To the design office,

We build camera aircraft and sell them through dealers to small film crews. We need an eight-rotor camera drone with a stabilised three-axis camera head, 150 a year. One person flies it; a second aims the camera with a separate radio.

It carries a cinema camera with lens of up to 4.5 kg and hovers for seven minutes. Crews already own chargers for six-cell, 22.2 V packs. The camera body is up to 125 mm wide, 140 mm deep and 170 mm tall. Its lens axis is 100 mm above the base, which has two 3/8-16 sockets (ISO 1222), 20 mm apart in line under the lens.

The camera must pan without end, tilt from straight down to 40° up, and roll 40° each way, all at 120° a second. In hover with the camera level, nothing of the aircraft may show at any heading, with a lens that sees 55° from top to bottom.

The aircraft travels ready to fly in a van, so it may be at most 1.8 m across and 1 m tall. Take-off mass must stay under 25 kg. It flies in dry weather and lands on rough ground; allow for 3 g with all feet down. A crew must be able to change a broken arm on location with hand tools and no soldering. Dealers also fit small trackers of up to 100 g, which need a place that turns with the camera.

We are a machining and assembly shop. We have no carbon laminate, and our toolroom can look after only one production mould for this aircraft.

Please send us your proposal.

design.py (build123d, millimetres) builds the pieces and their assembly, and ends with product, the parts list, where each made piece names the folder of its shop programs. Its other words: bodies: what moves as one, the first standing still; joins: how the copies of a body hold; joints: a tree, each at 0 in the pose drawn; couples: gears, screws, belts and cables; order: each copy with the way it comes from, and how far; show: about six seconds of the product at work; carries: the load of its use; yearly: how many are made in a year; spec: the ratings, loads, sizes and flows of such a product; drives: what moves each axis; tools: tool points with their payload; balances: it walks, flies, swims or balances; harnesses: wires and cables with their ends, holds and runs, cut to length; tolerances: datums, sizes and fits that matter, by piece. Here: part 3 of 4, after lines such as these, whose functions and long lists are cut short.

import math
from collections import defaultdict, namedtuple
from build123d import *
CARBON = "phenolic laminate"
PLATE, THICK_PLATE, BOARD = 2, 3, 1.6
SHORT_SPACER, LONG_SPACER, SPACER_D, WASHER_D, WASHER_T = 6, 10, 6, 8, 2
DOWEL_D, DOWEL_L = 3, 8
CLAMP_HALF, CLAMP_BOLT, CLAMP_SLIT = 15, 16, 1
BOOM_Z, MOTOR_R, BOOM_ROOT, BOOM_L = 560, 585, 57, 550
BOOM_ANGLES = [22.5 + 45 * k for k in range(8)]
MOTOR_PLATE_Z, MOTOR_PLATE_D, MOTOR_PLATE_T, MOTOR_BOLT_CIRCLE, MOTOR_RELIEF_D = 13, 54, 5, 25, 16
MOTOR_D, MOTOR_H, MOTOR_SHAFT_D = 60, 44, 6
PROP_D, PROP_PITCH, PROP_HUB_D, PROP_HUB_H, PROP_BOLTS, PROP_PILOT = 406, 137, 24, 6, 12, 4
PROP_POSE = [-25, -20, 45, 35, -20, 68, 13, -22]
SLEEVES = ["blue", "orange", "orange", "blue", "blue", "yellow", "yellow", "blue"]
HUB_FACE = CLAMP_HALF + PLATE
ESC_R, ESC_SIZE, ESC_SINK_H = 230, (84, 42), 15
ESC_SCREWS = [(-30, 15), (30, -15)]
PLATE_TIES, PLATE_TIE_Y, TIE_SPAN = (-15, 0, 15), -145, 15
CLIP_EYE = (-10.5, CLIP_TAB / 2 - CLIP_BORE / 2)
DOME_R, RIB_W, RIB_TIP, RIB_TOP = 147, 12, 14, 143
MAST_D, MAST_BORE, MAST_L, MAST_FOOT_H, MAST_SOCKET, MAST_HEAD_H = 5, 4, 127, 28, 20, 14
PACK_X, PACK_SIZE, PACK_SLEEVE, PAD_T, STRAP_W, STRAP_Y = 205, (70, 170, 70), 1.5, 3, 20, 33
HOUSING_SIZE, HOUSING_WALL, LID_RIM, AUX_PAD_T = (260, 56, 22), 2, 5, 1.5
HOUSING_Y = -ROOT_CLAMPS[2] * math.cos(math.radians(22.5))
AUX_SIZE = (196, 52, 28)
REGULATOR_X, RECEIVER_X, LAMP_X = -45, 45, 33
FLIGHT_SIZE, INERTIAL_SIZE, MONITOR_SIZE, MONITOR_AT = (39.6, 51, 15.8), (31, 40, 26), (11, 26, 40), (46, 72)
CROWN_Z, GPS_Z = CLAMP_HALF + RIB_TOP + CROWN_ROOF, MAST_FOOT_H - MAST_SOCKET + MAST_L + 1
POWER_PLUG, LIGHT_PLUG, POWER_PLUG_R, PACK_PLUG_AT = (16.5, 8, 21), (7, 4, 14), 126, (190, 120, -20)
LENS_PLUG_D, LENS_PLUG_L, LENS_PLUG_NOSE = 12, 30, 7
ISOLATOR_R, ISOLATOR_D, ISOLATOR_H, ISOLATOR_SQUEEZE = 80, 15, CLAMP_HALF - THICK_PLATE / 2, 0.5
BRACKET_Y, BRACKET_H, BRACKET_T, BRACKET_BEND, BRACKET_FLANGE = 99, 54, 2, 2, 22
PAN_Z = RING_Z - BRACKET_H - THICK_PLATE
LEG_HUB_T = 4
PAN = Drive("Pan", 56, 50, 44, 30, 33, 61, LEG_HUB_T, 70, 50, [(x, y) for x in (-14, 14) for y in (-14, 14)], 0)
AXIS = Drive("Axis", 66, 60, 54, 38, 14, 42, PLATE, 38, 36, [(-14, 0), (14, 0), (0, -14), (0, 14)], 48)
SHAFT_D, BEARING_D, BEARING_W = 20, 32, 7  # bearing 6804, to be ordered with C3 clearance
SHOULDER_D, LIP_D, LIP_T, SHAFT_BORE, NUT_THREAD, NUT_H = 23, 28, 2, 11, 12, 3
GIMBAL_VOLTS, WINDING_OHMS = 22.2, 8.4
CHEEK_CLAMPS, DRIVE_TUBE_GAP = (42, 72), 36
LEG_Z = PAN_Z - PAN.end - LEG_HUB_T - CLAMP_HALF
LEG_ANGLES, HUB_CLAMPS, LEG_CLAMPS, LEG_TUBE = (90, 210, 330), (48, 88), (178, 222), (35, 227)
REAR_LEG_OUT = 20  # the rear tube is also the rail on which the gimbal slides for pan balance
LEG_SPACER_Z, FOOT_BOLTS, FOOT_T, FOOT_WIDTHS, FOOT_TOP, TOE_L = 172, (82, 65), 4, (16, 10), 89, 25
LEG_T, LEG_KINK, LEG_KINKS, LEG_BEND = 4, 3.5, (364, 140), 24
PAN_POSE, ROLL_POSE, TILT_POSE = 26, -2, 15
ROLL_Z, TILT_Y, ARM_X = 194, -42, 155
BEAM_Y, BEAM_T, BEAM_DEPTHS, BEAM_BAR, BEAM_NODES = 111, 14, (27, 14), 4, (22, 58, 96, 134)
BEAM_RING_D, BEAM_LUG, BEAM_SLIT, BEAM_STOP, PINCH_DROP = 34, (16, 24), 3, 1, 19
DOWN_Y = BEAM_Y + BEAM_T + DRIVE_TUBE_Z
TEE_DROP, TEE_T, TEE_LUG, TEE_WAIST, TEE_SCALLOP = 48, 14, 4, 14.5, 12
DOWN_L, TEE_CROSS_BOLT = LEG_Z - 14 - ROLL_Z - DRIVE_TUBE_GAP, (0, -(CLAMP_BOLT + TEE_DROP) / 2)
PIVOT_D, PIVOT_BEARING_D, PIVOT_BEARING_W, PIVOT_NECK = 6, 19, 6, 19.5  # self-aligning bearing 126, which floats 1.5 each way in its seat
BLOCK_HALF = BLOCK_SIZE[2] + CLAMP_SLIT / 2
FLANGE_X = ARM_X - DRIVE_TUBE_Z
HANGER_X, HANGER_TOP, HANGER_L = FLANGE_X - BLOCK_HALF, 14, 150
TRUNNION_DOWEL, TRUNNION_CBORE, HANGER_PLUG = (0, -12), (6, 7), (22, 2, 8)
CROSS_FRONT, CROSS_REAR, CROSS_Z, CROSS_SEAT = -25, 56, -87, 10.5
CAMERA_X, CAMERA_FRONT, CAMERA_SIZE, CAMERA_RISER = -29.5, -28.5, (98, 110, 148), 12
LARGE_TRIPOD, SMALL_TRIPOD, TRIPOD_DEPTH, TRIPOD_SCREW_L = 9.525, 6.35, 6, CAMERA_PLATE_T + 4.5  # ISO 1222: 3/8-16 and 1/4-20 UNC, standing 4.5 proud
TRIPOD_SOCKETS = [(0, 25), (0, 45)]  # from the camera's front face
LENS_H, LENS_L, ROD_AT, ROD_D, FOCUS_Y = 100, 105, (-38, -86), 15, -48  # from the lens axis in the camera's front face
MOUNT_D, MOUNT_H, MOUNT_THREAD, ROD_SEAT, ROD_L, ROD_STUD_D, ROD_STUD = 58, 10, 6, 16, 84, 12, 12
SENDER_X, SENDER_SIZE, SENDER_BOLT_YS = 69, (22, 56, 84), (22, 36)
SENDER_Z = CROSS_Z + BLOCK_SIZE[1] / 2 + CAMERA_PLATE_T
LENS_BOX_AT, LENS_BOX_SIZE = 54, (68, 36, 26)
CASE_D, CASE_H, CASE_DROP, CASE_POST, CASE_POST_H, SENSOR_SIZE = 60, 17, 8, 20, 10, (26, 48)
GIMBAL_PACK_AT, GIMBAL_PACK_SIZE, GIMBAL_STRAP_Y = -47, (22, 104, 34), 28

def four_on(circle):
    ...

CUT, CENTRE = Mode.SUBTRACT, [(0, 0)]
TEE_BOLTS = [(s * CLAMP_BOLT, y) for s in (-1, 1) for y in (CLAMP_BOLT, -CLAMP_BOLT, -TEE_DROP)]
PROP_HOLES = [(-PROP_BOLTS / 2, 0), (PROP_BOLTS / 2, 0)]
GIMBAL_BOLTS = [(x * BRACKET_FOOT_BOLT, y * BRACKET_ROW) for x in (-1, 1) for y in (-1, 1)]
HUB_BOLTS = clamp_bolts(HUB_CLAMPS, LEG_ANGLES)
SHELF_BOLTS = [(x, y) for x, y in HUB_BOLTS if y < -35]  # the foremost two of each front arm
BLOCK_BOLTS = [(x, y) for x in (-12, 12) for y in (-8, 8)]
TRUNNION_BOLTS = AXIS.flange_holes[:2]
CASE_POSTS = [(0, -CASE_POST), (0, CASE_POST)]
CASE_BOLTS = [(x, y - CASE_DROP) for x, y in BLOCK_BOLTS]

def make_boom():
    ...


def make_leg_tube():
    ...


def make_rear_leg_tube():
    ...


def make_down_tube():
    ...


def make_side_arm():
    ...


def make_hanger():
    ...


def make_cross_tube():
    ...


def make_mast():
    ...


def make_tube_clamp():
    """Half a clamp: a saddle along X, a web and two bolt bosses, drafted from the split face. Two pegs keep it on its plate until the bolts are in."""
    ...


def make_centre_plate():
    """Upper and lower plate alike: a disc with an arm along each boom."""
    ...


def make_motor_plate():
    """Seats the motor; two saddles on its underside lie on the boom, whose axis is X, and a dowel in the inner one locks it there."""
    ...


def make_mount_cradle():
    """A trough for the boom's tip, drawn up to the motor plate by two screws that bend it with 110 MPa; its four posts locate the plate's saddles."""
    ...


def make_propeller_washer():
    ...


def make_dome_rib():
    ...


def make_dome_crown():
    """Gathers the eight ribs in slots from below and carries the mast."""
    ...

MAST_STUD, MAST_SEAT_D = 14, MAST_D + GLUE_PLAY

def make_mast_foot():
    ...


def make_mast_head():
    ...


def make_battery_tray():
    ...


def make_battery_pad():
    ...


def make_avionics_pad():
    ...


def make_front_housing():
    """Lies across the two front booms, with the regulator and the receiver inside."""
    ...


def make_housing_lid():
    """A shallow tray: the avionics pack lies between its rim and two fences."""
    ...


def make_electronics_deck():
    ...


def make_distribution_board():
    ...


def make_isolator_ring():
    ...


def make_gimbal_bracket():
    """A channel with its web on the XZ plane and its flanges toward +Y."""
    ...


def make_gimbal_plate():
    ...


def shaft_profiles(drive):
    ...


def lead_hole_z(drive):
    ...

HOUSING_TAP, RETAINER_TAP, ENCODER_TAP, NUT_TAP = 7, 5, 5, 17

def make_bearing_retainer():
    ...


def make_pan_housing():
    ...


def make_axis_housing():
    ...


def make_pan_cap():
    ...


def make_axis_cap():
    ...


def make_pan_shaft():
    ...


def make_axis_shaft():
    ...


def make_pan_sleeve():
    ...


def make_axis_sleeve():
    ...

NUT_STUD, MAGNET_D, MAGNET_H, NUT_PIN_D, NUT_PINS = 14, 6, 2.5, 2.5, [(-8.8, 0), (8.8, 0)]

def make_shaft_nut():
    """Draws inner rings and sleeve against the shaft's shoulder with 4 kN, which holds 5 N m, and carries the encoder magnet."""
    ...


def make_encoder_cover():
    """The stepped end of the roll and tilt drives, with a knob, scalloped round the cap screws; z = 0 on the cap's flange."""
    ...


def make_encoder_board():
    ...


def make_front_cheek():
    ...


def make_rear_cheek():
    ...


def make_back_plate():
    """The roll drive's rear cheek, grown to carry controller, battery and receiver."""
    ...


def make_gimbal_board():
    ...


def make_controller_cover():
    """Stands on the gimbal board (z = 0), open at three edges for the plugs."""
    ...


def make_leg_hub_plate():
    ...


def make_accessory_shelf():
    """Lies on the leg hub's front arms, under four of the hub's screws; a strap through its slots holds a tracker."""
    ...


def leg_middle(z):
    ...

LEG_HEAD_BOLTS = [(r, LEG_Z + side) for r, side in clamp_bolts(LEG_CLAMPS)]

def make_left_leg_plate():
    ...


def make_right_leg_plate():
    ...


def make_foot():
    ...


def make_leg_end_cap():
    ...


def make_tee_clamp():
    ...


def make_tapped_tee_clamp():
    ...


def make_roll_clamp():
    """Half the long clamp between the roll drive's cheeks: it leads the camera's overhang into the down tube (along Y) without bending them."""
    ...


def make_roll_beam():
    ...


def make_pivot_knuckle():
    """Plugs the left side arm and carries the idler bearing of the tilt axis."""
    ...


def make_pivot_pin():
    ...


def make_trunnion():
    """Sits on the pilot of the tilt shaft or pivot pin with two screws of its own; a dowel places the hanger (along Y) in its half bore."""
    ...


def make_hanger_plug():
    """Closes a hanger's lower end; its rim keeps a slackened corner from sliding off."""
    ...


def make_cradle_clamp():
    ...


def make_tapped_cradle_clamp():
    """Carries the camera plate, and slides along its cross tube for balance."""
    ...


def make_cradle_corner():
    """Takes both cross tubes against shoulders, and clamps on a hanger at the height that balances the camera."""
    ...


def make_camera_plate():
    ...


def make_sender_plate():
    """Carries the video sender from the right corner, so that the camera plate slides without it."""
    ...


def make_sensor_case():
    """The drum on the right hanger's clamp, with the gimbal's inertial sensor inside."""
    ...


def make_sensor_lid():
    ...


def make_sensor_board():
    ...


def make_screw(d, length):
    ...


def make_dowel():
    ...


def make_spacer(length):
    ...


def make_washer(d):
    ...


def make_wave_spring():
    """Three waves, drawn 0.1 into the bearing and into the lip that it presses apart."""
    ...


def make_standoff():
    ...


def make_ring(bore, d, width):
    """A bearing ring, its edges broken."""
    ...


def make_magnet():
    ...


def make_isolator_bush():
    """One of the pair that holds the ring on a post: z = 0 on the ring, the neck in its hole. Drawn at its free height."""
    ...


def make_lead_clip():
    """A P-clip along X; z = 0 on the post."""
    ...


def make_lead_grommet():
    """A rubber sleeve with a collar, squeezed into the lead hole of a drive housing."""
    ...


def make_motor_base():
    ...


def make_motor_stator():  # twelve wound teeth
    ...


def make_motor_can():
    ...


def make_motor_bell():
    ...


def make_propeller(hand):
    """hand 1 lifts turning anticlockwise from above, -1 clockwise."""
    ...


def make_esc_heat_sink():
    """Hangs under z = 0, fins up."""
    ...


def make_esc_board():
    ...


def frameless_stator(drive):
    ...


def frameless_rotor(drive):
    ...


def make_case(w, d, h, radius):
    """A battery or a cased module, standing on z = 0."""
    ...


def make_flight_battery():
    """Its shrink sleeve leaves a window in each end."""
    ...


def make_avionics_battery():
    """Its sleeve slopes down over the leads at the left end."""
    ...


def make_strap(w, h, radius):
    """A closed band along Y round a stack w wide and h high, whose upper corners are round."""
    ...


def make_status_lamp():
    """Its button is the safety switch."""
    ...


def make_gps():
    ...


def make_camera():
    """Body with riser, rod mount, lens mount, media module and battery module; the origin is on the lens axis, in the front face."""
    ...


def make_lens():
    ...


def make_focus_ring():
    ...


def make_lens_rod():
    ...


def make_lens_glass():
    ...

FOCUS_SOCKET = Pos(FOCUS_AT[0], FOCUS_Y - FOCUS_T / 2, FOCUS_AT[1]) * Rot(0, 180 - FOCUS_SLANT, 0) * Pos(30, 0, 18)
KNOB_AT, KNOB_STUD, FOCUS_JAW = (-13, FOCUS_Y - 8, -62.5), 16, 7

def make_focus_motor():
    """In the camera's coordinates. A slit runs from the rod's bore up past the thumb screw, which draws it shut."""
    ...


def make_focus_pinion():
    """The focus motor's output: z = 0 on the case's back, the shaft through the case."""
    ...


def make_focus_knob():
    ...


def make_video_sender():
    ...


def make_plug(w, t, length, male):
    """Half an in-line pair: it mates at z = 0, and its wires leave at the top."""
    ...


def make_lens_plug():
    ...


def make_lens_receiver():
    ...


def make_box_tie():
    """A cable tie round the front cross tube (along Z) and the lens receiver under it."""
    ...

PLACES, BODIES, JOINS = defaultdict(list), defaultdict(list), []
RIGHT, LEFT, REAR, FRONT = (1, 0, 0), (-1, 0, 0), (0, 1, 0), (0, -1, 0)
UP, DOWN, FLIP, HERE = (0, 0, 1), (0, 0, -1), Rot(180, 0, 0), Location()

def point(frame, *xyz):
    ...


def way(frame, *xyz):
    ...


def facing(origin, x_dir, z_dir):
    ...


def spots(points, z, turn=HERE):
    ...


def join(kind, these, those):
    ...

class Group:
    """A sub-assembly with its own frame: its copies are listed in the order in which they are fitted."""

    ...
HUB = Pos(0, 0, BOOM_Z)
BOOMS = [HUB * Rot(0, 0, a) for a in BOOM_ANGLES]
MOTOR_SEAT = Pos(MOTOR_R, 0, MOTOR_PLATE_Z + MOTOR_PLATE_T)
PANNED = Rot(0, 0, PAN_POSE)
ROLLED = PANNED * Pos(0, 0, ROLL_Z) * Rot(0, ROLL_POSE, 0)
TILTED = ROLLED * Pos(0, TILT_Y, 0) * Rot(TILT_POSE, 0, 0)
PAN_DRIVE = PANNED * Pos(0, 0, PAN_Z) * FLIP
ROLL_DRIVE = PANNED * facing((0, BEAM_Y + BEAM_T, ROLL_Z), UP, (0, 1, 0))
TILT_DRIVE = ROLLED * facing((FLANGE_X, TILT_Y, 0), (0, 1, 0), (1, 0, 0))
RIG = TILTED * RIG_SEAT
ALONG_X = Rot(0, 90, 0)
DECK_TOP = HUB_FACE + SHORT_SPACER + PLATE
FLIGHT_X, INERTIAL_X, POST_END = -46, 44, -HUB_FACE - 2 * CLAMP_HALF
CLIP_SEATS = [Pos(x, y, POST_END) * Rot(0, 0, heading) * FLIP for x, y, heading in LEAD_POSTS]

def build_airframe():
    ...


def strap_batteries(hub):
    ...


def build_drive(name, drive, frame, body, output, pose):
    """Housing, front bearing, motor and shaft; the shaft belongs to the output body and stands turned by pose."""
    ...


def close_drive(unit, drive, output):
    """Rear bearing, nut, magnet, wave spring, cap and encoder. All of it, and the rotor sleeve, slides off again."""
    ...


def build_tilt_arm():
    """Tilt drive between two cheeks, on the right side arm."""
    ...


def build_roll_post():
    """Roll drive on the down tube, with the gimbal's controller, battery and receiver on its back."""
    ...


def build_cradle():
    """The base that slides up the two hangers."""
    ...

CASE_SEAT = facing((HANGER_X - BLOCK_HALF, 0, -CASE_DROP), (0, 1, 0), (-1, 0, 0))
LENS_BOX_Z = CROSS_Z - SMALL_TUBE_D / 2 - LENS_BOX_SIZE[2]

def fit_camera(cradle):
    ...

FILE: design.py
def build_leg(name, frame, spar):
    """Built on its own screws, which locate spacer and foot."""
    leg, cover, on_edge = Group(name, "pan", frame), Group(name + " plate", "pan", frame), Rot(90, 0, 0)
    flat, seats = leg.at(on_edge), spots([(r, LEG_Z) for r in LEG_CLAMPS], 0)
    bolts = (("Screw M3x45", LEG_HEAD_BOLTS, CLAMP_HALF), ("Screw M3x25", [leg_middle(LEG_SPACER_Z)], LONG_SPACER / 2), ("Screw M3x18", [leg_middle(z) for z in FOOT_BOLTS], FOOT_T / 2))
    join("clamp", flat.peg(leg.put("Right leg plate"), seats, DOWN)[:1], spar)
    for screw, points, gap in bolts:
        flat.put(screw, spots(points, gap + LEG_T))
    flat.put("Long spacer", spots([leg_middle(LEG_SPACER_Z)], -LONG_SPACER / 2), DOWN)
    flat.put("Foot", Pos(0, 0, -FOOT_T / 2), DOWN)
    cover.at(on_edge).peg(cover.put("Left leg plate"), seats, UP)
    flat.take(cover, DOWN)
    flat.put("Lock nut M3", [place for _, points, gap in bolts for place in spots(points, -gap - LEG_T, FLIP)], DOWN, 10)
    return leg


def build_gimbal():
    unit = build_drive("pan", PAN, PAN_DRIVE, "pan", "airframe", PAN_POSE)
    gimbal = Group("gimbal", "pan", PANNED, unit.steps)
    star = gimbal.at(Pos(0, 0, LEG_Z))
    face = CLAMP_HALF + LEG_HUB_T
    seats = [Rot(0, 0, a) * Pos(r, 0, 0) for a in LEG_ANGLES for r in HUB_CLAMPS]
    upper = star.put("Leg hub plate", Pos(0, 0, CLAMP_HALF), DOWN)
    close_drive(unit, PAN, "airframe")
    caps = star.peg(upper, seats, DOWN)
    under = Group("lower leg plate", "pan", star.frame * Pos(0, 0, -face))
    under.at(Pos(0, 0, face)).peg(under.put("Leg hub plate"), seats, UP)
    star.take(under, DOWN)
    star.put("Accessory shelf", Pos(0, 0, face))
    star.bolt("Screw M3x45", [b for b in HUB_BOLTS if b not in SHELF_BOLTS], face, -face)
    star.bolt("Screw M3x45", SHELF_BOLTS, face + PLATE, -face)
    leg_tubes = [star.at(Rot(0, 0, a)).put("Leg tube" if k else "Rear leg tube", Pos(LEG_TUBE[0], 0, 0) * ALONG_X, RIGHT, 80) for k, a in enumerate(LEG_ANGLES)]
    for cap, spar in zip(caps[::len(HUB_CLAMPS)], leg_tubes):
        join("clamp", [cap], spar)

    post, down_tube = build_roll_post()
    gimbal.take(post, DOWN)
    tee = gimbal.at(facing((0, DOWN_Y, LEG_Z), REAR, RIGHT))
    tee.put("Tapped tee clamp", Rot(0, 180, 0), DOWN)
    join("clamp", tee.put("Tee clamp"), leg_tubes[0] + down_tube)
    tee.put("Screw M3x20, thread lock", spots(TEE_BOLTS, CLAMP_SLIT / 2 + TEE_T))
    tee.bolt("Screw M3x35", [TEE_CROSS_BOLT], CLAMP_SLIT / 2 + TEE_T, -CLAMP_SLIT / 2 - TEE_T)  # through the down tube

    yoke = Group("roll frame", "roll", ROLLED)
    across = facing((0, BEAM_Y + BEAM_T, 0), (1, 0, 0), (0, -1, 0))
    beam = yoke.put("Roll beam", across)
    tilt, right_arm = build_tilt_arm()
    idler = Group("idler arm", "roll", ROLLED * facing((-ARM_X, TILT_Y, 0), (1, 0, 0), (0, 1, 0)))
    knuckle = idler.put("Pivot knuckle")
    left_arm = idler.put("Side arm", Pos(0, 0, DRIVE_TUBE_GAP))
    pivot = Group("pivot", "tilt", TILTED * facing((-FLANGE_X, 0, 0), REAR, LEFT))
    pin = pivot.put("Pivot pin")
    join("press", pivot.step([pivot.copy("Pivot outer ring", Pos(0, 0, PIVOT_NECK), "roll"), pivot.copy("Pivot inner ring", Pos(0, 0, PIVOT_NECK))])[1:], pin)
    idler.take(pivot, RIGHT)
    join("glue", knuckle, left_arm)
    yoke.take(tilt, (0, -1, 0))
    yoke.take(idler, (0, -1, 0))
    join("clamp", beam, left_arm + right_arm)
    for s in (-1, 1):  # the cradle turns both arms into line before these are tightened
        yoke.put("Screw M3x16, thread lock", facing((s * (ARM_X + BEAM_LUG[0] / 2), BEAM_Y + BEAM_T / 2, -PINCH_DROP), UP, (s, 0, 0)), (s, 0, 0))
    gimbal.take(yoke, (0, -1, 0), 250)
    Group("", "roll", ROLLED * across, gimbal.steps).put("Screw M3x18, thread lock", spots(AXIS.flange_holes, BEAM_T))  # longer ones would touch the retainer

    cradle = Group("", "tilt", TILTED, gimbal.steps)
    sides, hangers = [cradle.at(facing((s * HANGER_X, 0, 0), (0, s, 0), (s, 0, 0))) for s in (-1, 1)], []
    for k, side in enumerate(sides, 1):
        block = Group(f"trunnion {k}", "tilt", side.frame)
        join("press", block.put("Trunnion"), block.put("Dowel", Pos(*TRUNNION_DOWEL, BLOCK_HALF - DOWEL_L)))
        side.take(block, DOWN)
        side.put("Screw M3x10, thread lock", spots(TRUNNION_BOLTS, CLAMP_SLIT / 2 + TRUNNION_CBORE[1], FLIP), DOWN)
        hangers += side.put("Hanger", Pos(0, HANGER_TOP, 0) * Rot(90, 0, 0), DOWN)
        join("clamp", side.put("Cradle clamp", FLIP, DOWN), hangers[-1:])
        if k == 1:
            side.put("Screw M3x20, thread lock", spots(BLOCK_BOLTS, -BLOCK_HALF, FLIP), DOWN)
    drum, case = Group("sensor case", "tilt", TILTED * CASE_SEAT), cradle.at(CASE_SEAT)
    join("glue", drum.put("Sensor case"), drum.put("Short spacer", spots(CASE_BOLTS, 0)))
    case.take(drum)
    case.put("Screw M3x30, thread lock", spots(CASE_BOLTS, SHORT_SPACER))
    case.put("Sensor board", Pos(0, 0, CASE_POST_H))
    case.put("Sensor lid", Pos(0, 0, CASE_H))
    case.put("Sensor screw", spots(CASE_POSTS, CASE_H + PLATE))

    cradle.take(build_cradle(), DOWN)
    for s, hanger in zip((-1, 1), hangers):
        join("glue", cradle.put("Hanger plug", Pos(s * HANGER_X, 0, HANGER_TOP - HANGER_L) * FLIP, DOWN, 20), [hanger])

    for k, (a, spar) in enumerate(zip(LEG_ANGLES, leg_tubes)):
        spoke = gimbal.at(Rot(0, 0, a) * Pos(0 if k else REAR_LEG_OUT, 0, 0))
        spoke.take(build_leg(f"leg {k + 1}", spoke.frame, spar), RIGHT)
        join("glue", spoke.put("Leg end cap", facing((LEG_TUBE[1], 0, LEG_Z), REAR, RIGHT), RIGHT), spar)
    fit_camera(cradle)
    mount = Group("", "airframe", Pos(0, 0, PAN_Z), gimbal.steps)
    plate = mount.put("Gimbal plate")
    mount.put("Screw M3x8, thread lock", spots(PAN.flange_holes, THICK_PLATE))
    join("glue", mount.put("Light strip", Pos(0, 7 - BRACKET_Y, 0) * FLIP, DOWN, 20), plate)  # its own adhesive back
    return gimbal


def build_aircraft():
    aircraft = build_airframe()
    aircraft.take(build_gimbal(), DOWN)
    aircraft.bolt("Screw M3x12", GIMBAL_BOLTS, PAN_Z - BOOM_Z, PAN_Z - BOOM_Z + THICK_PLATE + BRACKET_T)
    for k in range(8):
        rotor = Group("", f"rotor {k + 1}", BOOMS[k] * MOTOR_SEAT * Pos(0, 0, MOTOR_H) * Rot(0, 0, PROP_POSE[k] - BOOM_ANGLES[k]), aircraft.steps)
        rotor.put("Propeller CW" if k % 2 else "Propeller CCW")
        rotor.put("Propeller washer", Pos(0, 0, PROP_HUB_H))
        rotor.put("Propeller screw, thread lock", spots(PROP_HOLES, PROP_HUB_H + PLATE))
    strap_batteries(aircraft)
    return aircraft.steps


ORDER = build_aircraft()

# ======== Wiring
# 22.2 V, 157 A in hover, 300 A for seconds: two flight packs in parallel, distribution board, a 40 A fuse and AWG12 leads for each of eight 40 A speed controllers, three phase wires to each motor.
# The flight packs have no cut-out, which would drop the aircraft: cell monitors and the flight controller warn before they run down.
# 22.2 V, 0.5 A: avionics pack, fused regulator; from it 5 V to the flight controller, which feeds receiver, GPS, inertial unit and lamp, and 12 V to the light strip.
# 5 V, 1 A: a fused converter on the distribution board feeds the flight controller's second inlet, should the first supply fail.
# 22.2 V, 2 A lasting, 7.5 A at most: gimbal pack, fused gimbal board, a bridge for each of pan, roll and tilt; 3.3 V to their encoders, the sensor board and the second receiver.
# 12 V, 1.5 A: the camera's outlet, lens receiver, focus motor and video sender.
# There are no brakes. The safety switch in the status lamp keeps the motors dead until it is pressed, the pilot stops them by radio, and the battery plugs isolate them. No wire crosses the pan axis.
HARNESSES = []


class Harness:
    """Ends, holds and runs are given in the frame that was set last."""

    def __init__(self, name, frame, **more):
        self.frame, self.data = frame, {"name": name, **more, "ends": {}, "holds": {}, "runs": [], "wires": [], "cables": []}
        HARNESSES.append(self.data)

    def end(self, name, on, by, at, out, row=None, **more):
        self.data["ends"][name] = {**({"on": on} if on else {}), "by": by, "at": point(self.frame, *at), "out": way(self.frame, *out),
                                   **({"row": way(self.frame, *row)} if row else {}), **more}

    def board(self, name, board, ref, out=None, **more):
        self.data["ends"][name] = {"board": board, "ref": ref, **({"out": way(self.frame, *out)} if out else {}), **more}

    def plug(self, name, drawn, on, by, length):
        piece, _, number = drawn.rpartition("-")
        place = PLACES[piece][int(number) - 1]
        self.data["ends"][name] = {"on": on, "drawn": drawn, "by": by, "at": point(place, 0, 0, length), "out": way(place, *UP), "row": way(place, *RIGHT)}

    def hold(self, name, at, along, **by):
        self.data["holds"][name] = {**by, "at": point(self.frame, *at), "along": way(self.frame, *along)}

    def run(self, *via, **more):
        self.data["runs"].append({"via": [point(self.frame, *v) if isinstance(v, tuple) else v for v in via], **more})

    def wires(self, start, stop, gauge, amps, nets, colours, crossed=False):
        """Wires from pin to like pin, or crossed, from the first pin to the last. The thin ones have PTFE, under the 1 mm that a JST GH contact takes."""
        for pin, (net, colour) in enumerate(zip(nets, colours.split()), 1):
            self.data["wires"].append([net, f"{start}.{pin}", f"{stop}.{len(nets) + 1 - pin if crossed else pin}", f"AWG{gauge} {'silicone' if gauge < 26 else 'PTFE'} {colour}", amps])

    def cable(self, start, stop, kind, d, amps):
        self.data["cables"].append({"kind": kind, "d": d, "from": start, "to": stop, "amps": amps})

    def screened(self, start, stop, d, nets, colours):
        """A thin screened cable; the screen's drain wire takes the last pin, which is on ground."""
        cores = [[net, str(pin), str(pin), colour, 0.02] for pin, (net, colour) in enumerate(zip(nets + ["GND"], colours.split() + ["drain"]), 1)]
        self.data["cables"].append({"kind": f"{len(nets)}x0.05 screened robot cable", "d": d, "from": start, "to": stop, "cores": cores})


PDB, FLIGHT, CONTROL = "Distribution board-1", "Flight controller-1", "Gimbal board-1"
ESC_Z, BOOM_TIES, UNDER_BOOM = -HUB_FACE - ESC_SINK_H - BOARD / 2, (542, 478, 414, 350), -16.8
ROTOR_AMPS, PHASE_AMPS = 12.5, 15  # in hover at 14 kg, for which the leads are still sized
EC3 = "XT60"


def wire_boom(n, frame):
    esc, inner, outer = f"Speed controller-{n}", ESC_R - ESC_SIZE[0] / 2, ESC_R + ESC_SIZE[0] / 2
    h = Harness(f"Motor {n}", frame, after=f"@boom {n}")
    h.end("motor", f"Motor base-{n}", "lead", (MOTOR_R + MOTOR_D / 2, 0, MOTOR_PLATE_Z + MOTOR_PLATE_T + 7), (1, 0, -1.6), REAR, pitch=3.7)
    h.end("esc", esc, "bullet", (outer, 0, ESC_Z), RIGHT, REAR, pitch=6, amps=60, mm2=2.5)  # 3.5 mm bullets: a boom comes off without soldering
    for k, x in enumerate(BOOM_TIES, 1):
        h.hold(f"t{k}", (x, 0, UNDER_BOOM), LEFT, tie=f"Boom-{n}")
    h.hold("fan", (312, 0, -27), (-1, 0, -0.45), body="airframe")
    h.run("motor", 121, (621, 0, 6), (619, 0, -15), (604, 0, -27), (578, 0, -27), "t1", cover=f"{SLEEVES[n - 1]} sleeve")
    h.run("t1", 64.5, "t2", 64.5, "t3", 64.5, "t4", 40, "fan", cover="twisted")
    h.run("fan", 27, "esc", cover="yellow shrink")
    h.wires("motor", "esc", 14, PHASE_AMPS, [f"M{n}_{p}" for p in "UVW"], "black black black", crossed=n % 2 == 0)  # two swapped phases turn it clockwise

    plug, socket = f"Power plug-{n}", f"Power socket-{n}"
    h = Harness(f"Controller lead {n}", frame, after=plug)
    h.end("esc", esc, "solder", (inner, 0, ESC_Z), LEFT, FRONT, pitch=7)
    h.plug("plug", plug, socket, EC3, POWER_PLUG[2])
    h.run("esc", 43, "plug")
    h.wires("esc", "plug", 12, ROTOR_AMPS, [f"VBAT{n}", "GND"], "red black")
    h = Harness(f"Board lead {n}", frame, after=socket)
    h.board("pads", PDB, f"J{n}", (1, 0, -0.6), after=PDB)
    h.plug("socket", socket, plug, EC3, POWER_PLUG[2])
    h.run("pads", 58, (65, 0, -29), (86, 0, -23), "socket")
    h.wires("pads", "socket", 12, ROTOR_AMPS, [f"VBAT{n}", "GND"], "red black")

    h = Harness(f"Signal {n}", frame, after=plug)
    h.end("esc", esc, "lead", (inner, 13, ESC_Z), LEFT, FRONT, pitch=1.25)
    h.board("board", PDB, f"J{10 + n}", keyed="each reaches only its own socket")
    h.run("esc", 136, (140, 13, -29), (90, 14, -27), "board", cover="bonded")
    h.wires("esc", "board", 26, 0.01, [f"PWM{n}", "GND"], "orange brown")


def wire_pack(n, frame):
    pack, face = f"Flight battery-{n}", PACK_SIZE[1] / 2
    ec5 = {"body": "airframe", "row": (-1, 4, 0), "pitch": 9, "amps": 120, "mm2": 6, "keyed": "EC5 housing"}  # two 5 mm bullets, hanging on their leads
    h = Harness(f"Pack lead {n}", frame)
    h.end("pack", pack, "lead", (PACK_X + 10, face, 66), REAR, RIGHT, pitch=30)
    h.end("socket", None, "bullet", PACK_PLUG_AT, (4, 1, 3.2), mates=f"Main lead {n}.plug", **ec5)
    h.run("pack", 110, (222, 115, 55), (222, 126, 20), "socket")
    h.wires("pack", "socket", 10, 4 * ROTOR_AMPS, ["VBAT", "GND"], "red black")
    h = Harness(f"Main lead {n}", frame, after="Lead clip-1")
    h.end("plug", None, "bullet", PACK_PLUG_AT, (-4, -1, -3.2), mates=f"Pack lead {n}.socket", **ec5)
    h.board("pads", PDB, f"J{8 + n}", after=PDB)
    for k, (name, seat) in enumerate(zip(("inner", "outer"), CLIP_SEATS), 2 * n - 1):
        h.hold(name, point(seat, 0, *CLIP_EYE), way(seat, *LEFT), by=f"Lead clip-{k}")
    h.run("plug", 46, "outer", 124, (100, 42, -44), "inner", cover="red sleeve")
    h.run("inner", 39, (42, 2, -39), "pads")
    h.wires("plug", "pads", 10, 4 * ROTOR_AMPS, ["VBAT", "GND"], "red black")
    h = Harness(f"Balance lead {n}", frame)
    h.end("pack", pack, "lead", (PACK_X + 27, face, 40), REAR, UP, pitch=1.4)
    h.end("monitor", f"Cell monitor-{n}", "JST XH 7", (PACK_X + MONITOR_AT[0], MONITOR_AT[1] + MONITOR_SIZE[1] / 2, 39), REAR, UP)
    h.run("pack", 42, "monitor")
    h.wires("pack", "monitor", 24, 0.02, [f"PACK{n}_CELL{k}" for k in range(7)], "black white white white white white red")

def wire_avionics():
    rear, plugs_z, front, sockets_z = HOUSING_Y + 25, HUB_FACE + 11, -FLIGHT_SIZE[1] / 2, DECK_TOP + 8
    h = Harness("Avionics pack lead", HUB)
    h.end("pack", "Avionics battery-1", "lead", (-AUX_SIZE[0] / 2, HOUSING_Y, 53), LEFT, REAR, pitch=3)
    h.end("regulator", "Regulator-1", "XT30", (REGULATOR_X - 16, rear, plugs_z), REAR, RIGHT)
    h.hold("t", (-92, rear + 6, 32), (1, 0, -0.3), by="tape", on="Front housing-1")
    h.run("pack", 110, (-120, HOUSING_Y + 4, 68), (-124, rear + 2, 60), (-112, rear + 8, 40), "t", 74, (-78, rear + 22, 29), (-68, rear + 32, 28), "regulator")
    h.wires("pack", "regulator", 16, 0.5, ["AUX-", "AUX+"], "black red")

    servo, colours = ["GND", "+5V"], "brown red orange yellow"
    for tie_x, (name, on, by, plug, start, x, signal, gauge, amps) in zip(PLATE_TIES, (  # latched plugs of three kinds
            ("Controller supply", "Regulator-1", "JST PA 3", "JST PA 3", (REGULATOR_X, rear, plugs_z), -12, "AUX_SENSE", 24, 1),
            ("Lamp lead", "Status lamp-1", "lead", "CLIK-Mate 4", (LAMP_X, HOUSING_Y + 26.5, HUB_FACE - 4), 0, "LAMP SAFETY", 26, 0.1),
            ("Receiver lead", "Receiver-1", "JST GH 3", "JST GH 3", (RECEIVER_X, rear, plugs_z - 3), 12, "SBUS", 26, 0.1))):
        h = Harness(name, HUB, after="Status lamp-1")
        h.end("unit", on, by, start, REAR, RIGHT)
        h.end("controller", FLIGHT, plug, (FLIGHT_X + x, front, sockets_z), FRONT, RIGHT)
        h.hold("t", (tie_x, PLATE_TIE_Y, HUB_FACE + 1.5), REAR, tie="Centre plate-2")
        h.hold("near", (FLIGHT_X + x + 3, -66, HUB_FACE + 1.5), REAR, by="tape", on="Centre plate-2")
        h.run("unit", 102, ((start[0] + tie_x) / 2, -185, 6), "t", 96, "near", 42, "controller", cover="bonded")
        h.wires("unit", "controller", gauge, amps, servo + signal.split(), colours)

    h = Harness("Motor signals", HUB, after=FLIGHT)
    h.board("board", PDB, "J19", after=PDB)
    h.end("controller", FLIGHT, "JST GH 12", (FLIGHT_X + FLIGHT_SIZE[0] / 2, 0, sockets_z + 3), RIGHT, FRONT)
    h.run("board", 70, (0, 0, 15), "controller")
    h.wires("board", "controller", 26, 0.9, [f"PWM{k}" for k in range(1, 9)] + ["VSENSE", "GND", "BACKUP", "GND"], "white " * 8 + "yellow black red black")
    h = Harness("Inertial unit cable", HUB, after="Inertial unit-1")
    h.end("unit", "Inertial unit-1", "JST GH 4", (INERTIAL_X, INERTIAL_SIZE[1] / 2, sockets_z), REAR, RIGHT)
    h.end("controller", FLIGHT, "JST GH 4", (FLIGHT_X + 10, -front, sockets_z), REAR, LEFT, keyed="either bus socket serves")
    h.run("unit", 120, (30, 50, sockets_z), (-20, 52, sockets_z), "controller")
    h.cable("unit", "controller", "CAN bus cable", 3, 0.2)
    h = Harness("GPS cable", HUB, after="@mast")  # down the inside of the mast
    h.end("gps", "GPS-1", "lead", (0, 0, CROWN_Z + GPS_Z), DOWN)
    h.end("controller", FLIGHT, "JST GH 4", (FLIGHT_X - 8, -front, sockets_z), REAR, LEFT, fitted_in_place=True, keyed="either bus socket serves")
    h.hold("foot", (0, 0, CROWN_Z - MAST_STUD - 1), DOWN, by="glue", on="Mast foot-1")
    h.run("gps", GPS_Z + MAST_STUD + 1, (0, 0, CROWN_Z + MAST_L / 2), "foot", dressed=True)
    h.run("foot", 105, (-6, 15, 128), (-21, 50, 128), "rib", 134, (-42, 88, 85), (-54, 52, 37), "controller")
    h.frame = BOOMS[2] * Pos(0, 0, CLAMP_HALF) * Rot(0, -48, 0)
    h.hold("rib", (DOME_R - RIB_W - 1.6, 0, 0), DOWN, tie="Dome rib-3")
    h.cable("gps", "controller", "CAN bus cable", 2.5, 0.1)

    h = Harness("Light supply", HUB)
    h.end("regulator", "Regulator-1", "JST PH 2", (REGULATOR_X + 15, rear, plugs_z), REAR, RIGHT)
    h.plug("socket", "Light socket-1", "Light plug-1", "JST SM 2", LIGHT_PLUG[2])
    h.hold("t", (PLATE_TIES[1], PLATE_TIE_Y, -HUB_FACE - 1.6), REAR, tie="Centre plate-1")
    h.run("regulator", 110, (-12, -192, 4), "t", 57, "socket")
    h.wires("regulator", "socket", 24, 0.1, ["+12V", "GND"], "red black")
    h = Harness("Light lead", Pos(0, -BRACKET_Y, PAN_Z))
    h.plug("plug", "Light plug-1", "Light socket-1", "JST SM 2", LIGHT_PLUG[2])
    h.end("strip", "Light strip-1", "lead", (0, 2, -1.5), FRONT, RIGHT, pitch=1.2)
    h.run("plug", 29, "strip")
    h.wires("plug", "strip", 26, 0.1, ["+12V", "GND"], "red black")


def wire_drive(name, drive, frame, stator, k):
    """The ends and wires of the k-th gimbal drive: three phases and the encoder."""
    h = Harness(f"{name} loom", frame)
    h.end("motor", stator, "solder", (0, 2.5 - drive.stator_d / 2, lead_hole_z(drive)), FRONT, RIGHT, pitch=1.4, after=stator)
    h.board("encoder", f"Encoder board-{k}", "J1", after=f"Encoder board-{k}")
    h.board("bridge", CONTROL, f"J{k + 1}", keyed="each loom reaches only its own edge")
    h.board("input", CONTROL, f"J{k + 4}", keyed="each loom reaches only its own edge")
    h.wires("bridge", "motor", 24, 1.4, [f"{name.upper()}_{p}" for p in "UVW"], "black black black")
    h.screened("input", "encoder", 2, ["+3V3", f"{name.upper()}_ANGLE>ANGLE"], "red orange")
    return h


def wire_gimbal():
    h = wire_drive("Pan", PAN, PAN_DRIVE, "Pan motor stator-1", 1)
    h.frame = PANNED * Pos(0, 0, LEG_Z)
    h.hold("hub", (16, 68, 20), (0.5, 1, 0), tie="Leg hub plate-1")
    h.hold("tee", (17, DOWN_Y - 8, -37), DOWN, tie="Tee clamp-1")  # the loom has slack for the tee's slide
    h.run("motor", 55, (0, 32, 27), "hub", 130, (32, 102, 22), (26, 140, 4), "tee", 70, (24, 160, -58), "bridge", cover="sleeve")
    h.hold("low", (22.2, 68, -16.5), REAR, tie="Leg hub plate-2")
    h.run("encoder", 92, (41, 8, -5), (38, 36, -11), "low", 116, (27, 104, -4), (24, 136, -4), "tee", 80, (28, 160, -62), (18, 180, -56), "input")

    h = wire_drive("Roll", AXIS, ROLL_DRIVE, "Axis motor stator-1", 2)
    h.end("receiver", "Receiver-2", "JST GH 3", (-74, -50, 50), FRONT, LEFT, keyed="labelled sleeve")
    h.board("radio", CONTROL, "J9")
    h.hold("t", (22, -47.5, 43), RIGHT, tie="Back plate-1")
    h.run("motor", 45, (0, -38, 35), (7, -48, 37), "t", 85, (55, -62, 48), (76, -60, 56), "bridge", cover="sleeve")
    h.run("receiver", 118, (-62, -72, 48), (-20, -62, 43), "t", 55, (50, -57, 52), "radio", cover="twisted")
    h.run("encoder", 110, (35, -7, 56), (28, -30, 56), (4, -44, 56), (2, -52, 47), "t", 70, (52, -60, 50), (68, -58, 56), "input")
    h.wires("radio", "receiver", 28, 0.05, ["SBUS", "+3V3", "GND"], "orange red brown", crossed=True)  # both receivers have ground on pin 1 and the signal on pin 3
    h = Harness("Gimbal pack lead", ROLL_DRIVE)
    h.end("pack", "Gimbal battery-1", "lead", (GIMBAL_PACK_AT + GIMBAL_PACK_SIZE[0] / 2, -45, 70), RIGHT, REAR, pitch=2.2)
    h.board("board", CONTROL, "J1")
    h.run("pack", 150, (20, -56, 70), (70, -72, 66), (90, -68, 60), "board")
    h.wires("pack", "board", 20, 3, ["GND", "BAT"], "black red")

    h = wire_drive("Tilt", AXIS, TILT_DRIVE, "Axis motor stator-2", 3)
    h.board("bus", CONTROL, "J8")
    h.board("sensor", "Sensor board-1", "J1", after="Sensor board-1")
    h.screened("bus", "sensor", 2.5, ["SCL", "+3V3", "SDA", "GND"], "yellow red white black")
    h.frame = ROLL_DRIVE
    h.hold("post", (22, 47.5, 43), LEFT, tie="Back plate-1")
    for name, length, x, y in (("bridge", 60, 58, 57), ("input", 72, 64, 62), ("bus", 88, 72, 66)):
        h.run(name, length, (x, y, 54), "post")
    h.frame = TILTED
    h.hold("hanger", (HANGER_X, 10.5, -45), UP, tie="Hanger-2")
    h.run("hanger", 100, (106, 30, -28), (94, 48, -18), (87, 36, -CASE_DROP), "sensor")
    h.frame = ROLLED * Pos(0, TILT_Y, 0)
    behind = BEAM_Y + BEAM_T - TILT_Y + 2.8
    h.hold("beam", (BEAM_NODES[1], behind, -5), UP, tie="Roll beam-1")
    h.hold("chord", (112, behind, 17), (1, 0, -0.15), tie="Roll beam-1")
    h.hold("arm", (ARM_X - 15.3, 115, 0), FRONT, tie="Side arm-1")
    h.run("post", 160, (52, 213, -30), (58, 192, -56), (58, 169, -32), "beam", 70, "chord", 87, (136, 160, 23), (140, 140, 12), "arm", cover="braid")
    h.run("arm", 150, (142, 90, -14), (154, 60, -34), (162, 23, -50), (163, 3, -45), "motor", cover="sleeve")
    h.run("arm", 130, (144, 95, 13), (162, 83, 20), (182, 60, 6), "encoder")
    h.run("arm", 215, (138, 89, -22), (140, 75, -76), (138, 43, -96), (126, 27, -62), "hanger")


def wire_camera():
    box_z, left = LENS_BOX_Z + LENS_BOX_SIZE[2] / 2, LENS_BOX_AT - LENS_BOX_SIZE[0] / 2
    h = Harness("Focus cable", TILTED)
    h.plug("motor", "Lens plug-1", "Focus motor-1", "push-pull 5", LENS_PLUG_L)
    h.end("box", "Lens receiver-1", "lead", (left, CROSS_FRONT + 8, box_z - 5), LEFT)
    h.run("motor", 100, (5, -73, -123), (0, -40, -119), "box")
    h.cable("motor", "box", "lens motor cable", 4, 0.8)
    h = Harness("Camera cable", TILTED)
    h.end("box", "Lens receiver-1", "lead", (left, CROSS_FRONT - 10, box_z + 6), LEFT)
    h.end("camera", "Camera-1", "JST PH 4", (CAMERA_X + CAMERA_SIZE[0] / 2 + 15, CAMERA_FRONT + 8, 45), FRONT, RIGHT)
    h.frame = RIG * FOCUS_SOCKET
    h.hold("t", (-55, 3, 2.4), LEFT, by="tape", on="Focus motor-1")
    h.frame = TILTED
    h.run("box", 110, (0, -42, -101), (-6, -64, -88), (6, -80, -73), "t", 148, (48, -78, -28), (44, -56, 25), "camera", cover="grey sleeve")
    h.cable("box", "camera", "camera power and run cable", 4, 1.5)
    h = Harness("Sender cable", TILTED)
    h.plug("box", "Lens plug-2", "Lens receiver-1", "push-pull 2", LENS_PLUG_L)
    h.end("sender", "Video sender-1", "JST PH 2", (SENDER_X + 5, -SENDER_SIZE[1] / 2, SENDER_Z + 22), FRONT, RIGHT)
    h.run("box", 135, (134, -40, -103), (122, -60, -83), (90, -62, -57), "sender")
    h.cable("box", "sender", "DC power cable", 3.5, 0.5)
    h = Harness("Video cable", TILTED)
    h.end("camera", "Camera-1", "SMA", (CAMERA_X + CAMERA_SIZE[0] / 2, CAMERA_FRONT + 98, -43), RIGHT)
    h.end("sender", "Video sender-1", "SMA", (SENDER_X, SENDER_SIZE[1] / 2, -43), REAR)
    h.run("camera", 112, (54, 82, -43), (76, 90, -43), (80, 68, -43), "sender")  # slack for the camera's slides
    h.cable("camera", "sender", "coax", 2.5, 0.01)


for number, boom_frame in enumerate(BOOMS, 1):
    wire_boom(number, boom_frame)
for number in (1, 2):
    wire_pack(number, HUB * Rot(0, 0, 180 * (number - 1)))
wire_avionics()
wire_gimbal()
wire_camera()

# ======== Bill of materials
WEAVE, NYLON, BLACK, GREY, SILVER = "#303236 plastic", "#222326 plastic", "#26272a anodised", "#4a4c4f anodised", "aluminium"
AL6061, AL7075, AL5052 = "aluminium 6061-T6", "aluminium 7075-T6", "aluminium 5052-H32"
MADE = {
    (CARBON, WEAVE): ["Centre plate", "Boom", "Dome rib", "Mast", "Battery tray", "Electronics deck", "Gimbal plate",
                      "Accessory shelf", "Front cheek", "Rear cheek", "Back plate", "Side arm", "Hanger", "Cross tube", "Camera plate", "Sender plate"],
    ("PA6-GF30", NYLON): ["Tube clamp"],
    ("PA12", "#38393c plastic"): ["Front housing", "Housing lid", "Dome crown", "Leg end cap", "Hanger plug", "Encoder cover", "Controller cover", "Sensor case", "Sensor lid"],
    (AL6061, SILVER): ["Motor plate", "Mast foot", "Mast head", "Pan sleeve", "Axis sleeve", "Shaft nut, thread lock"],
    (AL6061, BLACK): ["Propeller washer", "Pan housing", "Axis housing", "Pan cap", "Axis cap", "Tee clamp", "Tapped tee clamp", "Roll clamp", "Pivot knuckle",
                      "Cradle clamp", "Tapped cradle clamp", "Cradle corner", "Trunnion", "Bearing retainer", "Mount cradle",
                      "Leg tube", "Rear leg tube", "Down tube", "Isolator ring"],
    (AL7075, BLACK): ["Pan shaft", "Axis shaft", "Pivot pin", "Roll beam"],
    (AL7075, GREY): ["Left leg plate", "Right leg plate", "Foot", "Leg hub plate"],
    (AL5052, "#56585b anodised"): ["Gimbal bracket"],
    ("foam", "black rubber"): ["Battery pad", "Avionics pad"],
    ("FR4", "green plastic"): ["Distribution board", "Gimbal board", "Encoder board", "Sensor board"],
}


def threads(points, start, end, d=3, pitch=0.5, male=False):
    return [{"male": male, "d": d, "pitch": pitch, "from": [x, y, start], "to": [x, y, end]} for x, y in points]


def unit(name, finish, grams, material="ABS", **more):
    return {"bought": name, "finish": finish, "grams": grams, "material": material, **more}


MOTOR = "brushless outrunner motor 5017, 400 rpm/V, 22.2 V 850 W, sensorless"
ESC = "brushless speed controller 40 A, 2 to 6 cells, open board on a heat sink"
PAN_MOTOR, AXIS_MOTOR = (f"frameless brushless torque motor {size.stator_d} x {size.stack}, {GIMBAL_VOLTS} V, {WINDING_OHMS} ohm" for size in (PAN, AXIS))
LENS, FOCUS_MOTOR = "cinema prime lens with focus gear", "follow-focus gear motor with 15 mm rod clamp, 12 V"
IDLER = "self-aligning ball bearing 126, 6 x 19 x 6"
PIECES = {name: {"folder": name.split(",")[0].lower().replace(" ", "_"), "material": material, "finish": finish} for (material, finish), names in MADE.items() for name in names}
PIECES["Shaft nut, thread lock"]["threads"] = threads(CENTRE, -2, -NUT_STUD, NUT_THREAD, 1, True)
for size in (PAN, AXIS):
    shaft_end = shaft_profiles(size)[0][-1][1]
    PIECES[f"{size.name} shaft"]["threads"] = threads(CENTRE, shaft_end, shaft_end - NUT_TAP, NUT_THREAD, 1)
# M3 screws are tightened to 0.5 N m on tube clamps, 0.25 N m on the motor mounts and 1 N m in metal; the shaft nuts to 10 N m.
PIECES |= {
    **{f"Screw M3x{n}": {"bought": f"ISO4762 M3x{n}"} for n in (12, 18, 25, 35, 40, 45)},  # with lock nuts
    **{f"Screw M3x{n}, thread lock": {"bought": f"ISO4762 M3x{n}"} for n in (8, 10, 12, 16, 18, 20, 30)},
    **{f"Screw M2x{n}, thread lock": {"bought": f"ISO4762 M2x{n}"} for n in (6, 10)},
    "Propeller screw, thread lock": {"bought": "ISO7380 M3x16"},
    "Motor screw, thread lock": {"bought": "ISO7380 M3x10"},
    "Retainer screw, thread lock": {"bought": "ISO10642 M2.5x6"},
    "Dowel": {"bought": "ISO2338 3x8"},
    "Mount screw, thread lock": {"bought": "ISO4762 M3x35", "finish": "stainless steel"},
    "Countersunk screw, thread lock": {"bought": "ISO10642 M3x12"},
    "Lid screw": {"bought": "TAPPING 2.9x9.5"},
    "Sensor screw": {"bought": "TAPPING 2.9x16"},
    "Lock nut M3": {"bought": "ISO10511 M3"},
    "Mast nut": {"bought": "ISO7040 M8"},
    "Bearing inner ring": {"bought": "BEARING 6804"},
    "Bearing outer ring": {"bought": "BEARING 6804"},
    "Pivot inner ring": unit(IDLER, "steel", 3, "bearing steel 100Cr6"),
    "Pivot outer ring": unit(IDLER, "steel", 6, "bearing steel 100Cr6"),
    "Wave spring": unit("wave spring washer for a 32 mm bearing seat, 3.8 high when free, 89 N at 2", "steel", 0.7, "spring steel", flexible=True),
    "Encoder magnet": {"bought": "MAGNET 6x2.5"},  # to be ordered magnetised across its diameter
    "Camera screw": unit("camera screw 3/8-16 x 3/8", "steel", 9, "stainless steel 304", threads=threads(CENTRE, 0, -TRIPOD_SCREW_L, LARGE_TRIPOD, 25.4 / 16, True)),
    "Sender screw": unit("camera screw 1/4-20 x 3/8", "steel", 5, "stainless steel 304", threads=threads(CENTRE, 0, -TRIPOD_SCREW_L, SMALL_TRIPOD, 25.4 / 20, True)),
    "Short spacer": unit("aluminium spacer 6 x 3.2 x 6", BLACK, 0.33, AL6061),
    "Isolator washer": unit("aluminium washer 15 x 3.2 x 2", BLACK, 0.9, AL6061),
    "Thick washer": unit("aluminium washer 8 x 3.2 x 2", BLACK, 0.23, AL6061),
    "Hub standoff": unit("aluminium standoff M3 x 30, tapped through", BLACK, 1.8, AL6061, threads=threads(CENTRE, 0, 2 * CLAMP_HALF)),
    "Long spacer": unit("aluminium spacer 6 x 3.2 x 10", BLACK, 0.55, AL6061),
    "Isolator bush": unit("rubber isolator bush 15 x 14 with neck, bore 6, 45 Shore A", "black rubber", 2.7, "rubber CR"),
    "Lead clip": unit("cushioned P-clip 11 mm", BLACK, 1, AL5052),
    "Lead grommet": unit("rubber sleeve grommet for a 6 mm hole", "black rubber", 0.1, "rubber NR"),
    "Motor base": unit(MOTOR, "#1f1c1b paint", 38, AL6061, threads=threads(four_on(MOTOR_BOLT_CIRCLE), 0, 7)),
    "Motor stator": unit(MOTOR, "copper", 125, "copper"),
    "Motor bearing": unit(MOTOR, "steel", 2.7, "bearing steel 100Cr6"),
    "Motor bell": unit(MOTOR, BLACK, 34, AL6061, threads=threads(PROP_HOLES, MOTOR_H, MOTOR_H - 9)),
    "Motor can": unit(MOTOR, "#404246 paint", 80, "mild steel S235"),
    "Propeller CCW": unit("carbon propeller 16 x 5.4 inch, anticlockwise", WEAVE, 27, CARBON),
    "Propeller CW": unit("carbon propeller 16 x 5.4 inch, clockwise", WEAVE, 27, CARBON),
    "Speed controller": unit(ESC, "#4a5a22 plastic", 22, "FR4"),
    "Speed controller sink": unit(ESC, GREY, 36, AL6061, threads=threads(ESC_SCREWS, 0, -8)),
    "Pan motor stator": unit(PAN_MOTOR, "copper", 163, "copper"),
    "Pan motor rotor": unit(PAN_MOTOR, "steel", 73, "mild steel S235"),
    "Axis motor stator": unit(AXIS_MOTOR, "copper", 112, "copper"),
    "Axis motor rotor": unit(AXIS_MOTOR, "steel", 76, "mild steel S235"),
    "Flight battery": unit("LiPo battery 6S 22.2 V 12 Ah 25C", "#45484d plastic", 1650),
    "Avionics battery": unit("LiPo battery 6S 22.2 V 3 Ah", "#3a3b3e plastic", 450),
    "Gimbal battery": unit("LiPo battery 6S 22.2 V 1.05 Ah", NYLON, 165),
    "Cell monitor": unit("LiPo cell monitor with low-voltage alarm", "#8d8d92 plastic", 10),
    "Battery strap": unit("hook-and-loop strap 20 x 360", "black fabric", 6, "fabric"),
    "Housing strap": unit("hook-and-loop strap 20 x 280", "black fabric", 5, "fabric"),
    "Gimbal strap": unit("hook-and-loop strap 20 x 160", "black fabric", 3, "fabric"),
    "Receiver tie": unit("cable tie 4 x 200", NYLON, 1, "PA6"),
    "Flight controller": unit("multirotor flight controller, 8 outputs, two supply inlets, safety switch inlet, 5 V 2 W", "#6b6e73 paint", 45),
    "Inertial unit": unit("inertial unit with barometer, 5 V 1 W", "#6b6e73 paint", 50),
    "GPS": unit("GPS and compass disc 50 x 9, 5 V", "#2e3026 plastic", 25),
    "Regulator": unit("fused regulator, 22.2 V in, 5 V 3 A and 12 V 1 A out", BLACK, 45),
    "Receiver": unit("2.4 GHz radio receiver, serial output, 3.3 to 8.4 V", NYLON, 12),
    "Status lamp": unit("status LED module with safety switch, 5 V 0.5 W", "white plastic", 12, "PC"),
    "Light strip": unit("self-adhesive LED strip 12 V 1 W", "#8a6a3c plastic", 4, "PC"),
    "Camera": unit("cinema camera with its own battery, 12 V outlet", "#2c2e32 paint", 2500, AL6061, threads=threads(TRIPOD_SOCKETS, -LENS_H, TRIPOD_DEPTH - LENS_H, LARGE_TRIPOD, 25.4 / 16) + [
        {"male": False, "d": d, "pitch": pitch, "from": (x, -depth, z), "to": (x, 0, z)}
        for d, pitch, (x, z), depth in ((MOUNT_D, 0.75, (0, 0), MOUNT_H), (ROD_STUD_D, 1.75, ROD_AT, ROD_SEAT))]),
    "Lens": unit(LENS, "#1d1d1f paint", 610, AL6061, threads=threads(CENTRE, 0, -MOUNT_THREAD, MOUNT_D, 0.75, True)),
    "Focus ring": unit(LENS, "#1d1d1f paint", 110, AL6061),
    "Lens glass": unit(LENS, "#05060d plastic", 60, "glass"),
    "Lens rod": unit("camera rod 15 mm with M12 end", BLACK, 20, AL6061, threads=threads(CENTRE, 0, -ROD_STUD, ROD_STUD_D, 1.75, True)),
    "Focus motor": unit(FOCUS_MOTOR, BLACK, 148, AL6061,
                        threads=[{"male": False, "d": 4, "pitch": 0.7, "from": (KNOB_AT[0] + FOCUS_JAW, *KNOB_AT[1:]), "to": (KNOB_AT[0] + KNOB_STUD + 3, *KNOB_AT[1:])}]),
    "Focus pinion": unit(FOCUS_MOTOR, BLACK, 22, AL6061),
    "Focus knob": unit("thumb screw M4 x 16", "#1c8be0 paint", 10, AL6061, threads=threads(CENTRE, 0, -KNOB_STUD, 4, 0.7, True)),
    "Lens plug": unit("push-pull plug, size 1B", "#dcdad2 paint", 12, "brass C360"),
    **{f"Power {half}": unit(f"EC3 {half}, 60 A", "#1f5fb4 plastic", 4, "PA6") for half in ("plug", "socket")},
    **{f"Light {half}": unit(f"JST in-line {half}, 2 pins", "#c8201c plastic", 0.5, "PA6") for half in ("plug", "socket")},
    "Lens receiver": unit("radio lens control receiver, 12 V", "#38393c paint", 70),
    "Video sender": unit("5.8 GHz video transmitter with aerial, 12 V 5 W", "#20242c paint", 150, AL6061, threads=threads(CENTRE, 0, TRIPOD_DEPTH, SMALL_TRIPOD, 25.4 / 20)),
}


def copies(piece, shape):
    return [place * shape for place in PLACES[piece]]


if __name__ == "__main__":
    assembly = Compound(children=[
        *copies("Centre plate", make_centre_plate()),  # Centre plate
        *copies("Boom", make_boom()),  # Boom
        *copies("Mount cradle", make_mount_cradle()),  # Mount cradle
        *copies("Dome rib", make_dome_rib()),  # Dome rib
        *copies("Mast", make_mast()),  # Mast
        *copies("Battery tray", make_battery_tray()),  # Battery tray
        *copies("Housing lid", make_housing_lid()),  # Housing lid
        *copies("Electronics deck", make_electronics_deck()),  # Electronics deck
        *copies("Isolator ring", make_isolator_ring()),  # Isolator ring
        *copies("Gimbal plate", make_gimbal_plate()),  # Gimbal plate
        *copies("Leg hub plate", make_leg_hub_plate()),  # Leg hub plate
        *copies("Accessory shelf", make_accessory_shelf()),  # Accessory shelf
        *copies("Leg tube", make_leg_tube()),  # Leg tube
        *copies("Rear leg tube", make_rear_leg_tube()),  # Rear leg tube
        *copies("Tee clamp", make_tee_clamp()),  # Tee clamp
        *copies("Tapped tee clamp", make_tapped_tee_clamp()),  # Tapped tee clamp
        *copies("Down tube", make_down_tube()),  # Down tube
        *copies("Front cheek", make_front_cheek()),  # Front cheek
        *copies("Rear cheek", make_rear_cheek()),  # Rear cheek
        *copies("Back plate", make_back_plate()),  # Back plate
        *copies("Side arm", make_side_arm()),  # Side arm
        *copies("Hanger", make_hanger()),  # Hanger
        *copies("Hanger plug", make_hanger_plug()),  # Hanger plug
        *copies("Trunnion", make_trunnion()),  # Trunnion
        *copies("Cross tube", make_cross_tube()),  # Cross tube
        *copies("Camera plate", make_camera_plate()),  # Camera plate
        *copies("Sender plate", make_sender_plate()),  # Sender plate
        *copies("Tube clamp", make_tube_clamp()),  # Tube clamp
        *copies("Tapped cradle clamp", make_tapped_cradle_clamp()),  # Tapped cradle clamp
        *copies("Front housing", make_front_housing()),  # Front housing
        *copies("Dome crown", make_dome_crown()),  # Dome crown
        *copies("Leg end cap", make_leg_end_cap()),  # Leg end cap
        *copies("Encoder cover", make_encoder_cover()),  # Encoder cover
        *copies("Controller cover", make_controller_cover()),  # Controller cover
        *copies("Sensor case", make_sensor_case()),  # Sensor case
        *copies("Sensor lid", make_sensor_lid()),  # Sensor lid
        *copies("Motor plate", make_motor_plate()),  # Motor plate
        *copies("Mast foot", make_mast_foot()),  # Mast foot
        *copies("Mast head", make_mast_head()),  # Mast head
        *copies("Pan sleeve", make_pan_sleeve()),  # Pan sleeve
        *copies("Axis sleeve", make_axis_sleeve()),  # Axis sleeve
        *copies("Shaft nut, thread lock", make_shaft_nut()),  # Shaft nut, thread lock
        *copies("Propeller washer", make_propeller_washer()),  # Propeller washer
        *copies("Pan housing", make_pan_housing()),  # Pan housing
        *copies("Axis housing", make_axis_housing()),  # Axis housing
        *copies("Pan cap", make_pan_cap()),  # Pan cap
        *copies("Axis cap", make_axis_cap()),  # Axis cap
        *copies("Bearing retainer", make_bearing_retainer()),  # Bearing retainer
        *copies("Pivot knuckle", make_pivot_knuckle()),  # Pivot knuckle
        *copies("Cradle clamp", make_cradle_clamp()),  # Cradle clamp
        *copies("Cradle corner", make_cradle_corner()),  # Cradle corner
        *copies("Pan shaft", make_pan_shaft()),  # Pan shaft
        *copies("Axis shaft", make_axis_shaft()),  # Axis shaft
        *copies("Pivot pin", make_pivot_pin()),  # Pivot pin
        *copies("Roll clamp", make_roll_clamp()),  # Roll clamp
        *copies("Roll beam", make_roll_beam()),  # Roll beam
        *copies("Left leg plate", make_left_leg_plate()),  # Left leg plate
        *copies("Right leg plate", make_right_leg_plate()),  # Right leg plate
        *copies("Foot", make_foot()),  # Foot
        *copies("Gimbal bracket", make_gimbal_bracket()),  # Gimbal bracket
        *copies("Battery pad", make_battery_pad()),  # Battery pad
        *copies("Avionics pad", make_avionics_pad()),  # Avionics pad
        *copies("Distribution board", make_distribution_board()),  # Distribution board
        *copies("Gimbal board", make_gimbal_board()),  # Gimbal board
        *copies("Encoder board", make_encoder_board()),  # Encoder board
        *copies("Sensor board", make_sensor_board()),  # Sensor board
        *copies("Motor base", make_motor_base()),  # Motor base
        *copies("Motor stator", make_motor_stator()),  # Motor stator
        *copies("Motor bearing", make_ring(MOTOR_SHAFT_D, 13, 5)),  # Motor bearing
        *copies("Motor bell", make_motor_bell()),  # Motor bell
        *copies("Motor can", make_motor_can()),  # Motor can
        *copies("Propeller CCW", make_propeller(1)),  # Propeller CCW
        *copies("Propeller CW", make_propeller(-1)),  # Propeller CW
        *copies("Speed controller", make_esc_board()),  # Speed controller
        *copies("Speed controller sink", make_esc_heat_sink()),  # Speed controller sink
        *copies("Pan motor stator", frameless_stator(PAN)),  # Pan motor stator
        *copies("Pan motor rotor", frameless_rotor(PAN)),  # Pan motor rotor
        *copies("Axis motor stator", frameless_stator(AXIS)),  # Axis motor stator
        *copies("Axis motor rotor", frameless_rotor(AXIS)),  # Axis motor rotor
        *copies("Flight battery", make_flight_battery()),  # Flight battery
        *copies("Avionics battery", make_avionics_battery()),  # Avionics battery
        *copies("Gimbal battery", make_case(*GIMBAL_PACK_SIZE, 3)),  # Gimbal battery
        *copies("Cell monitor", make_case(*MONITOR_SIZE, 2)),  # Cell monitor
        *copies("Battery strap", make_strap(PACK_SIZE[0], PLATE + PAD_T + PACK_SIZE[2], 5)),  # Battery strap
        *copies("Housing strap", make_strap(HOUSING_SIZE[1], HOUSING_SIZE[2] + PLATE + AUX_PAD_T + AUX_SIZE[2], 7)),  # Housing strap
        *copies("Gimbal strap", make_strap(GIMBAL_PACK_SIZE[0], PLATE + GIMBAL_PACK_SIZE[2], 3)),  # Gimbal strap
        *copies("Receiver tie", make_box_tie()),  # Receiver tie
        *copies("Flight controller", make_case(*FLIGHT_SIZE, 2)),  # Flight controller
        *copies("Inertial unit", make_case(*INERTIAL_SIZE, 2)),  # Inertial unit
        *copies("GPS", make_gps()),  # GPS
        *copies("Regulator", make_case(56, 40, 18, 2)),  # Regulator
        *copies("Receiver", make_case(40, 22, 13, 2)),  # Receiver
        *copies("Status lamp", make_status_lamp()),  # Status lamp
        *copies("Light strip", make_case(94, 10, 3, 1)),  # Light strip
        *copies("Camera", make_camera()),  # Camera
        *copies("Lens", make_lens()),  # Lens
        *copies("Lens glass", make_lens_glass()),  # Lens glass
        *copies("Lens rod", make_lens_rod()),  # Lens rod
        *copies("Focus motor", make_focus_motor()),  # Focus motor
        *copies("Focus pinion", make_focus_pinion()),  # Focus pinion
        *copies("Focus ring", make_focus_ring()),  # Focus ring
        *copies("Focus knob", make_focus_knob()),  # Focus knob
        *copies("Lens receiver", make_lens_receiver()),  # Lens receiver
        *copies("Lens plug", make_lens_plug()),  # Lens plug
        *copies("Power plug", make_plug(*POWER_PLUG, True)),  # Power plug
        *copies("Power socket", make_plug(*POWER_PLUG, False)),  # Power socket
        *copies("Light plug", make_plug(*LIGHT_PLUG, True)),  # Light plug
        *copies("Light socket", make_plug(*LIGHT_PLUG, False)),  # Light socket
        *copies("Video sender", make_video_sender()),  # Video sender
        *copies("Isolator bush", make_isolator_bush()),  # Isolator bush
        *copies("Lead grommet", make_lead_grommet()),  # Lead grommet
        *copies("Lead clip", make_lead_clip()),  # Lead clip
        *copies("Bearing inner ring", make_ring(SHAFT_D, 23.8, BEARING_W)),  # Bearing inner ring
        *copies("Bearing outer ring", make_ring(24.3, BEARING_D, BEARING_W)),  # Bearing outer ring
        *copies("Pivot inner ring", make_ring(PIVOT_D, 10.6, PIVOT_BEARING_W)),  # Pivot inner ring
        *copies("Pivot outer ring", make_ring(10.7, PIVOT_BEARING_D, PIVOT_BEARING_W)),  # Pivot outer ring
        *copies("Encoder magnet", make_magnet()),  # Encoder magnet
        *copies("Wave spring", make_wave_spring()),  # Wave spring
        *copies("Dowel", make_dowel()),  # Dowel
        *copies("Short spacer", make_spacer(SHORT_SPACER)),  # Short spacer
        *copies("Long spacer", make_spacer(LONG_SPACER)),  # Long spacer
        *copies("Thick washer", make_washer(WASHER_D)),  # Thick washer
        *copies("Isolator washer", make_washer(ISOLATOR_D)),  # Isolator washer
        *copies("Hub standoff", make_standoff()),  # Hub standoff
        *copies("Screw M2x6, thread lock", make_screw(2, 6)),  # Screw M2x6, thread lock
        *copies("Screw M2x10, thread lock", make_screw(2, 10)),  # Screw M2x10, thread lock
        *copies("Screw M3x8, thread lock", make_screw(3, 8)),  # Screw M3x8, thread lock
        *copies("Screw M3x10, thread lock", make_screw(3, 10)),  # Screw M3x10, thread lock
        *copies("Screw M3x12, thread lock", make_screw(3, 12)),  # Screw M3x12, thread lock
        *copies("Screw M3x16, thread lock", make_screw(3, 16)),  # Screw M3x16, thread lock
        *copies("Screw M3x18, thread lock", make_screw(3, 18)),  # Screw M3x18, thread lock
        *copies("Screw M3x20, thread lock", make_screw(3, 20)),  # Screw M3x20, thread lock
        *copies("Screw M3x30, thread lock", make_screw(3, 30)),  # Screw M3x30, thread lock
        *copies("Screw M3x12", make_screw(3, 12)),  # Screw M3x12
        *copies("Screw M3x18", make_screw(3, 18)),  # Screw M3x18
        *copies("Screw M3x25", make_screw(3, 25)),  # Screw M3x25
        *copies("Screw M3x35", make_screw(3, 35)),  # Screw M3x35
        *copies("Screw M3x40", make_screw(3, 40)),  # Screw M3x40
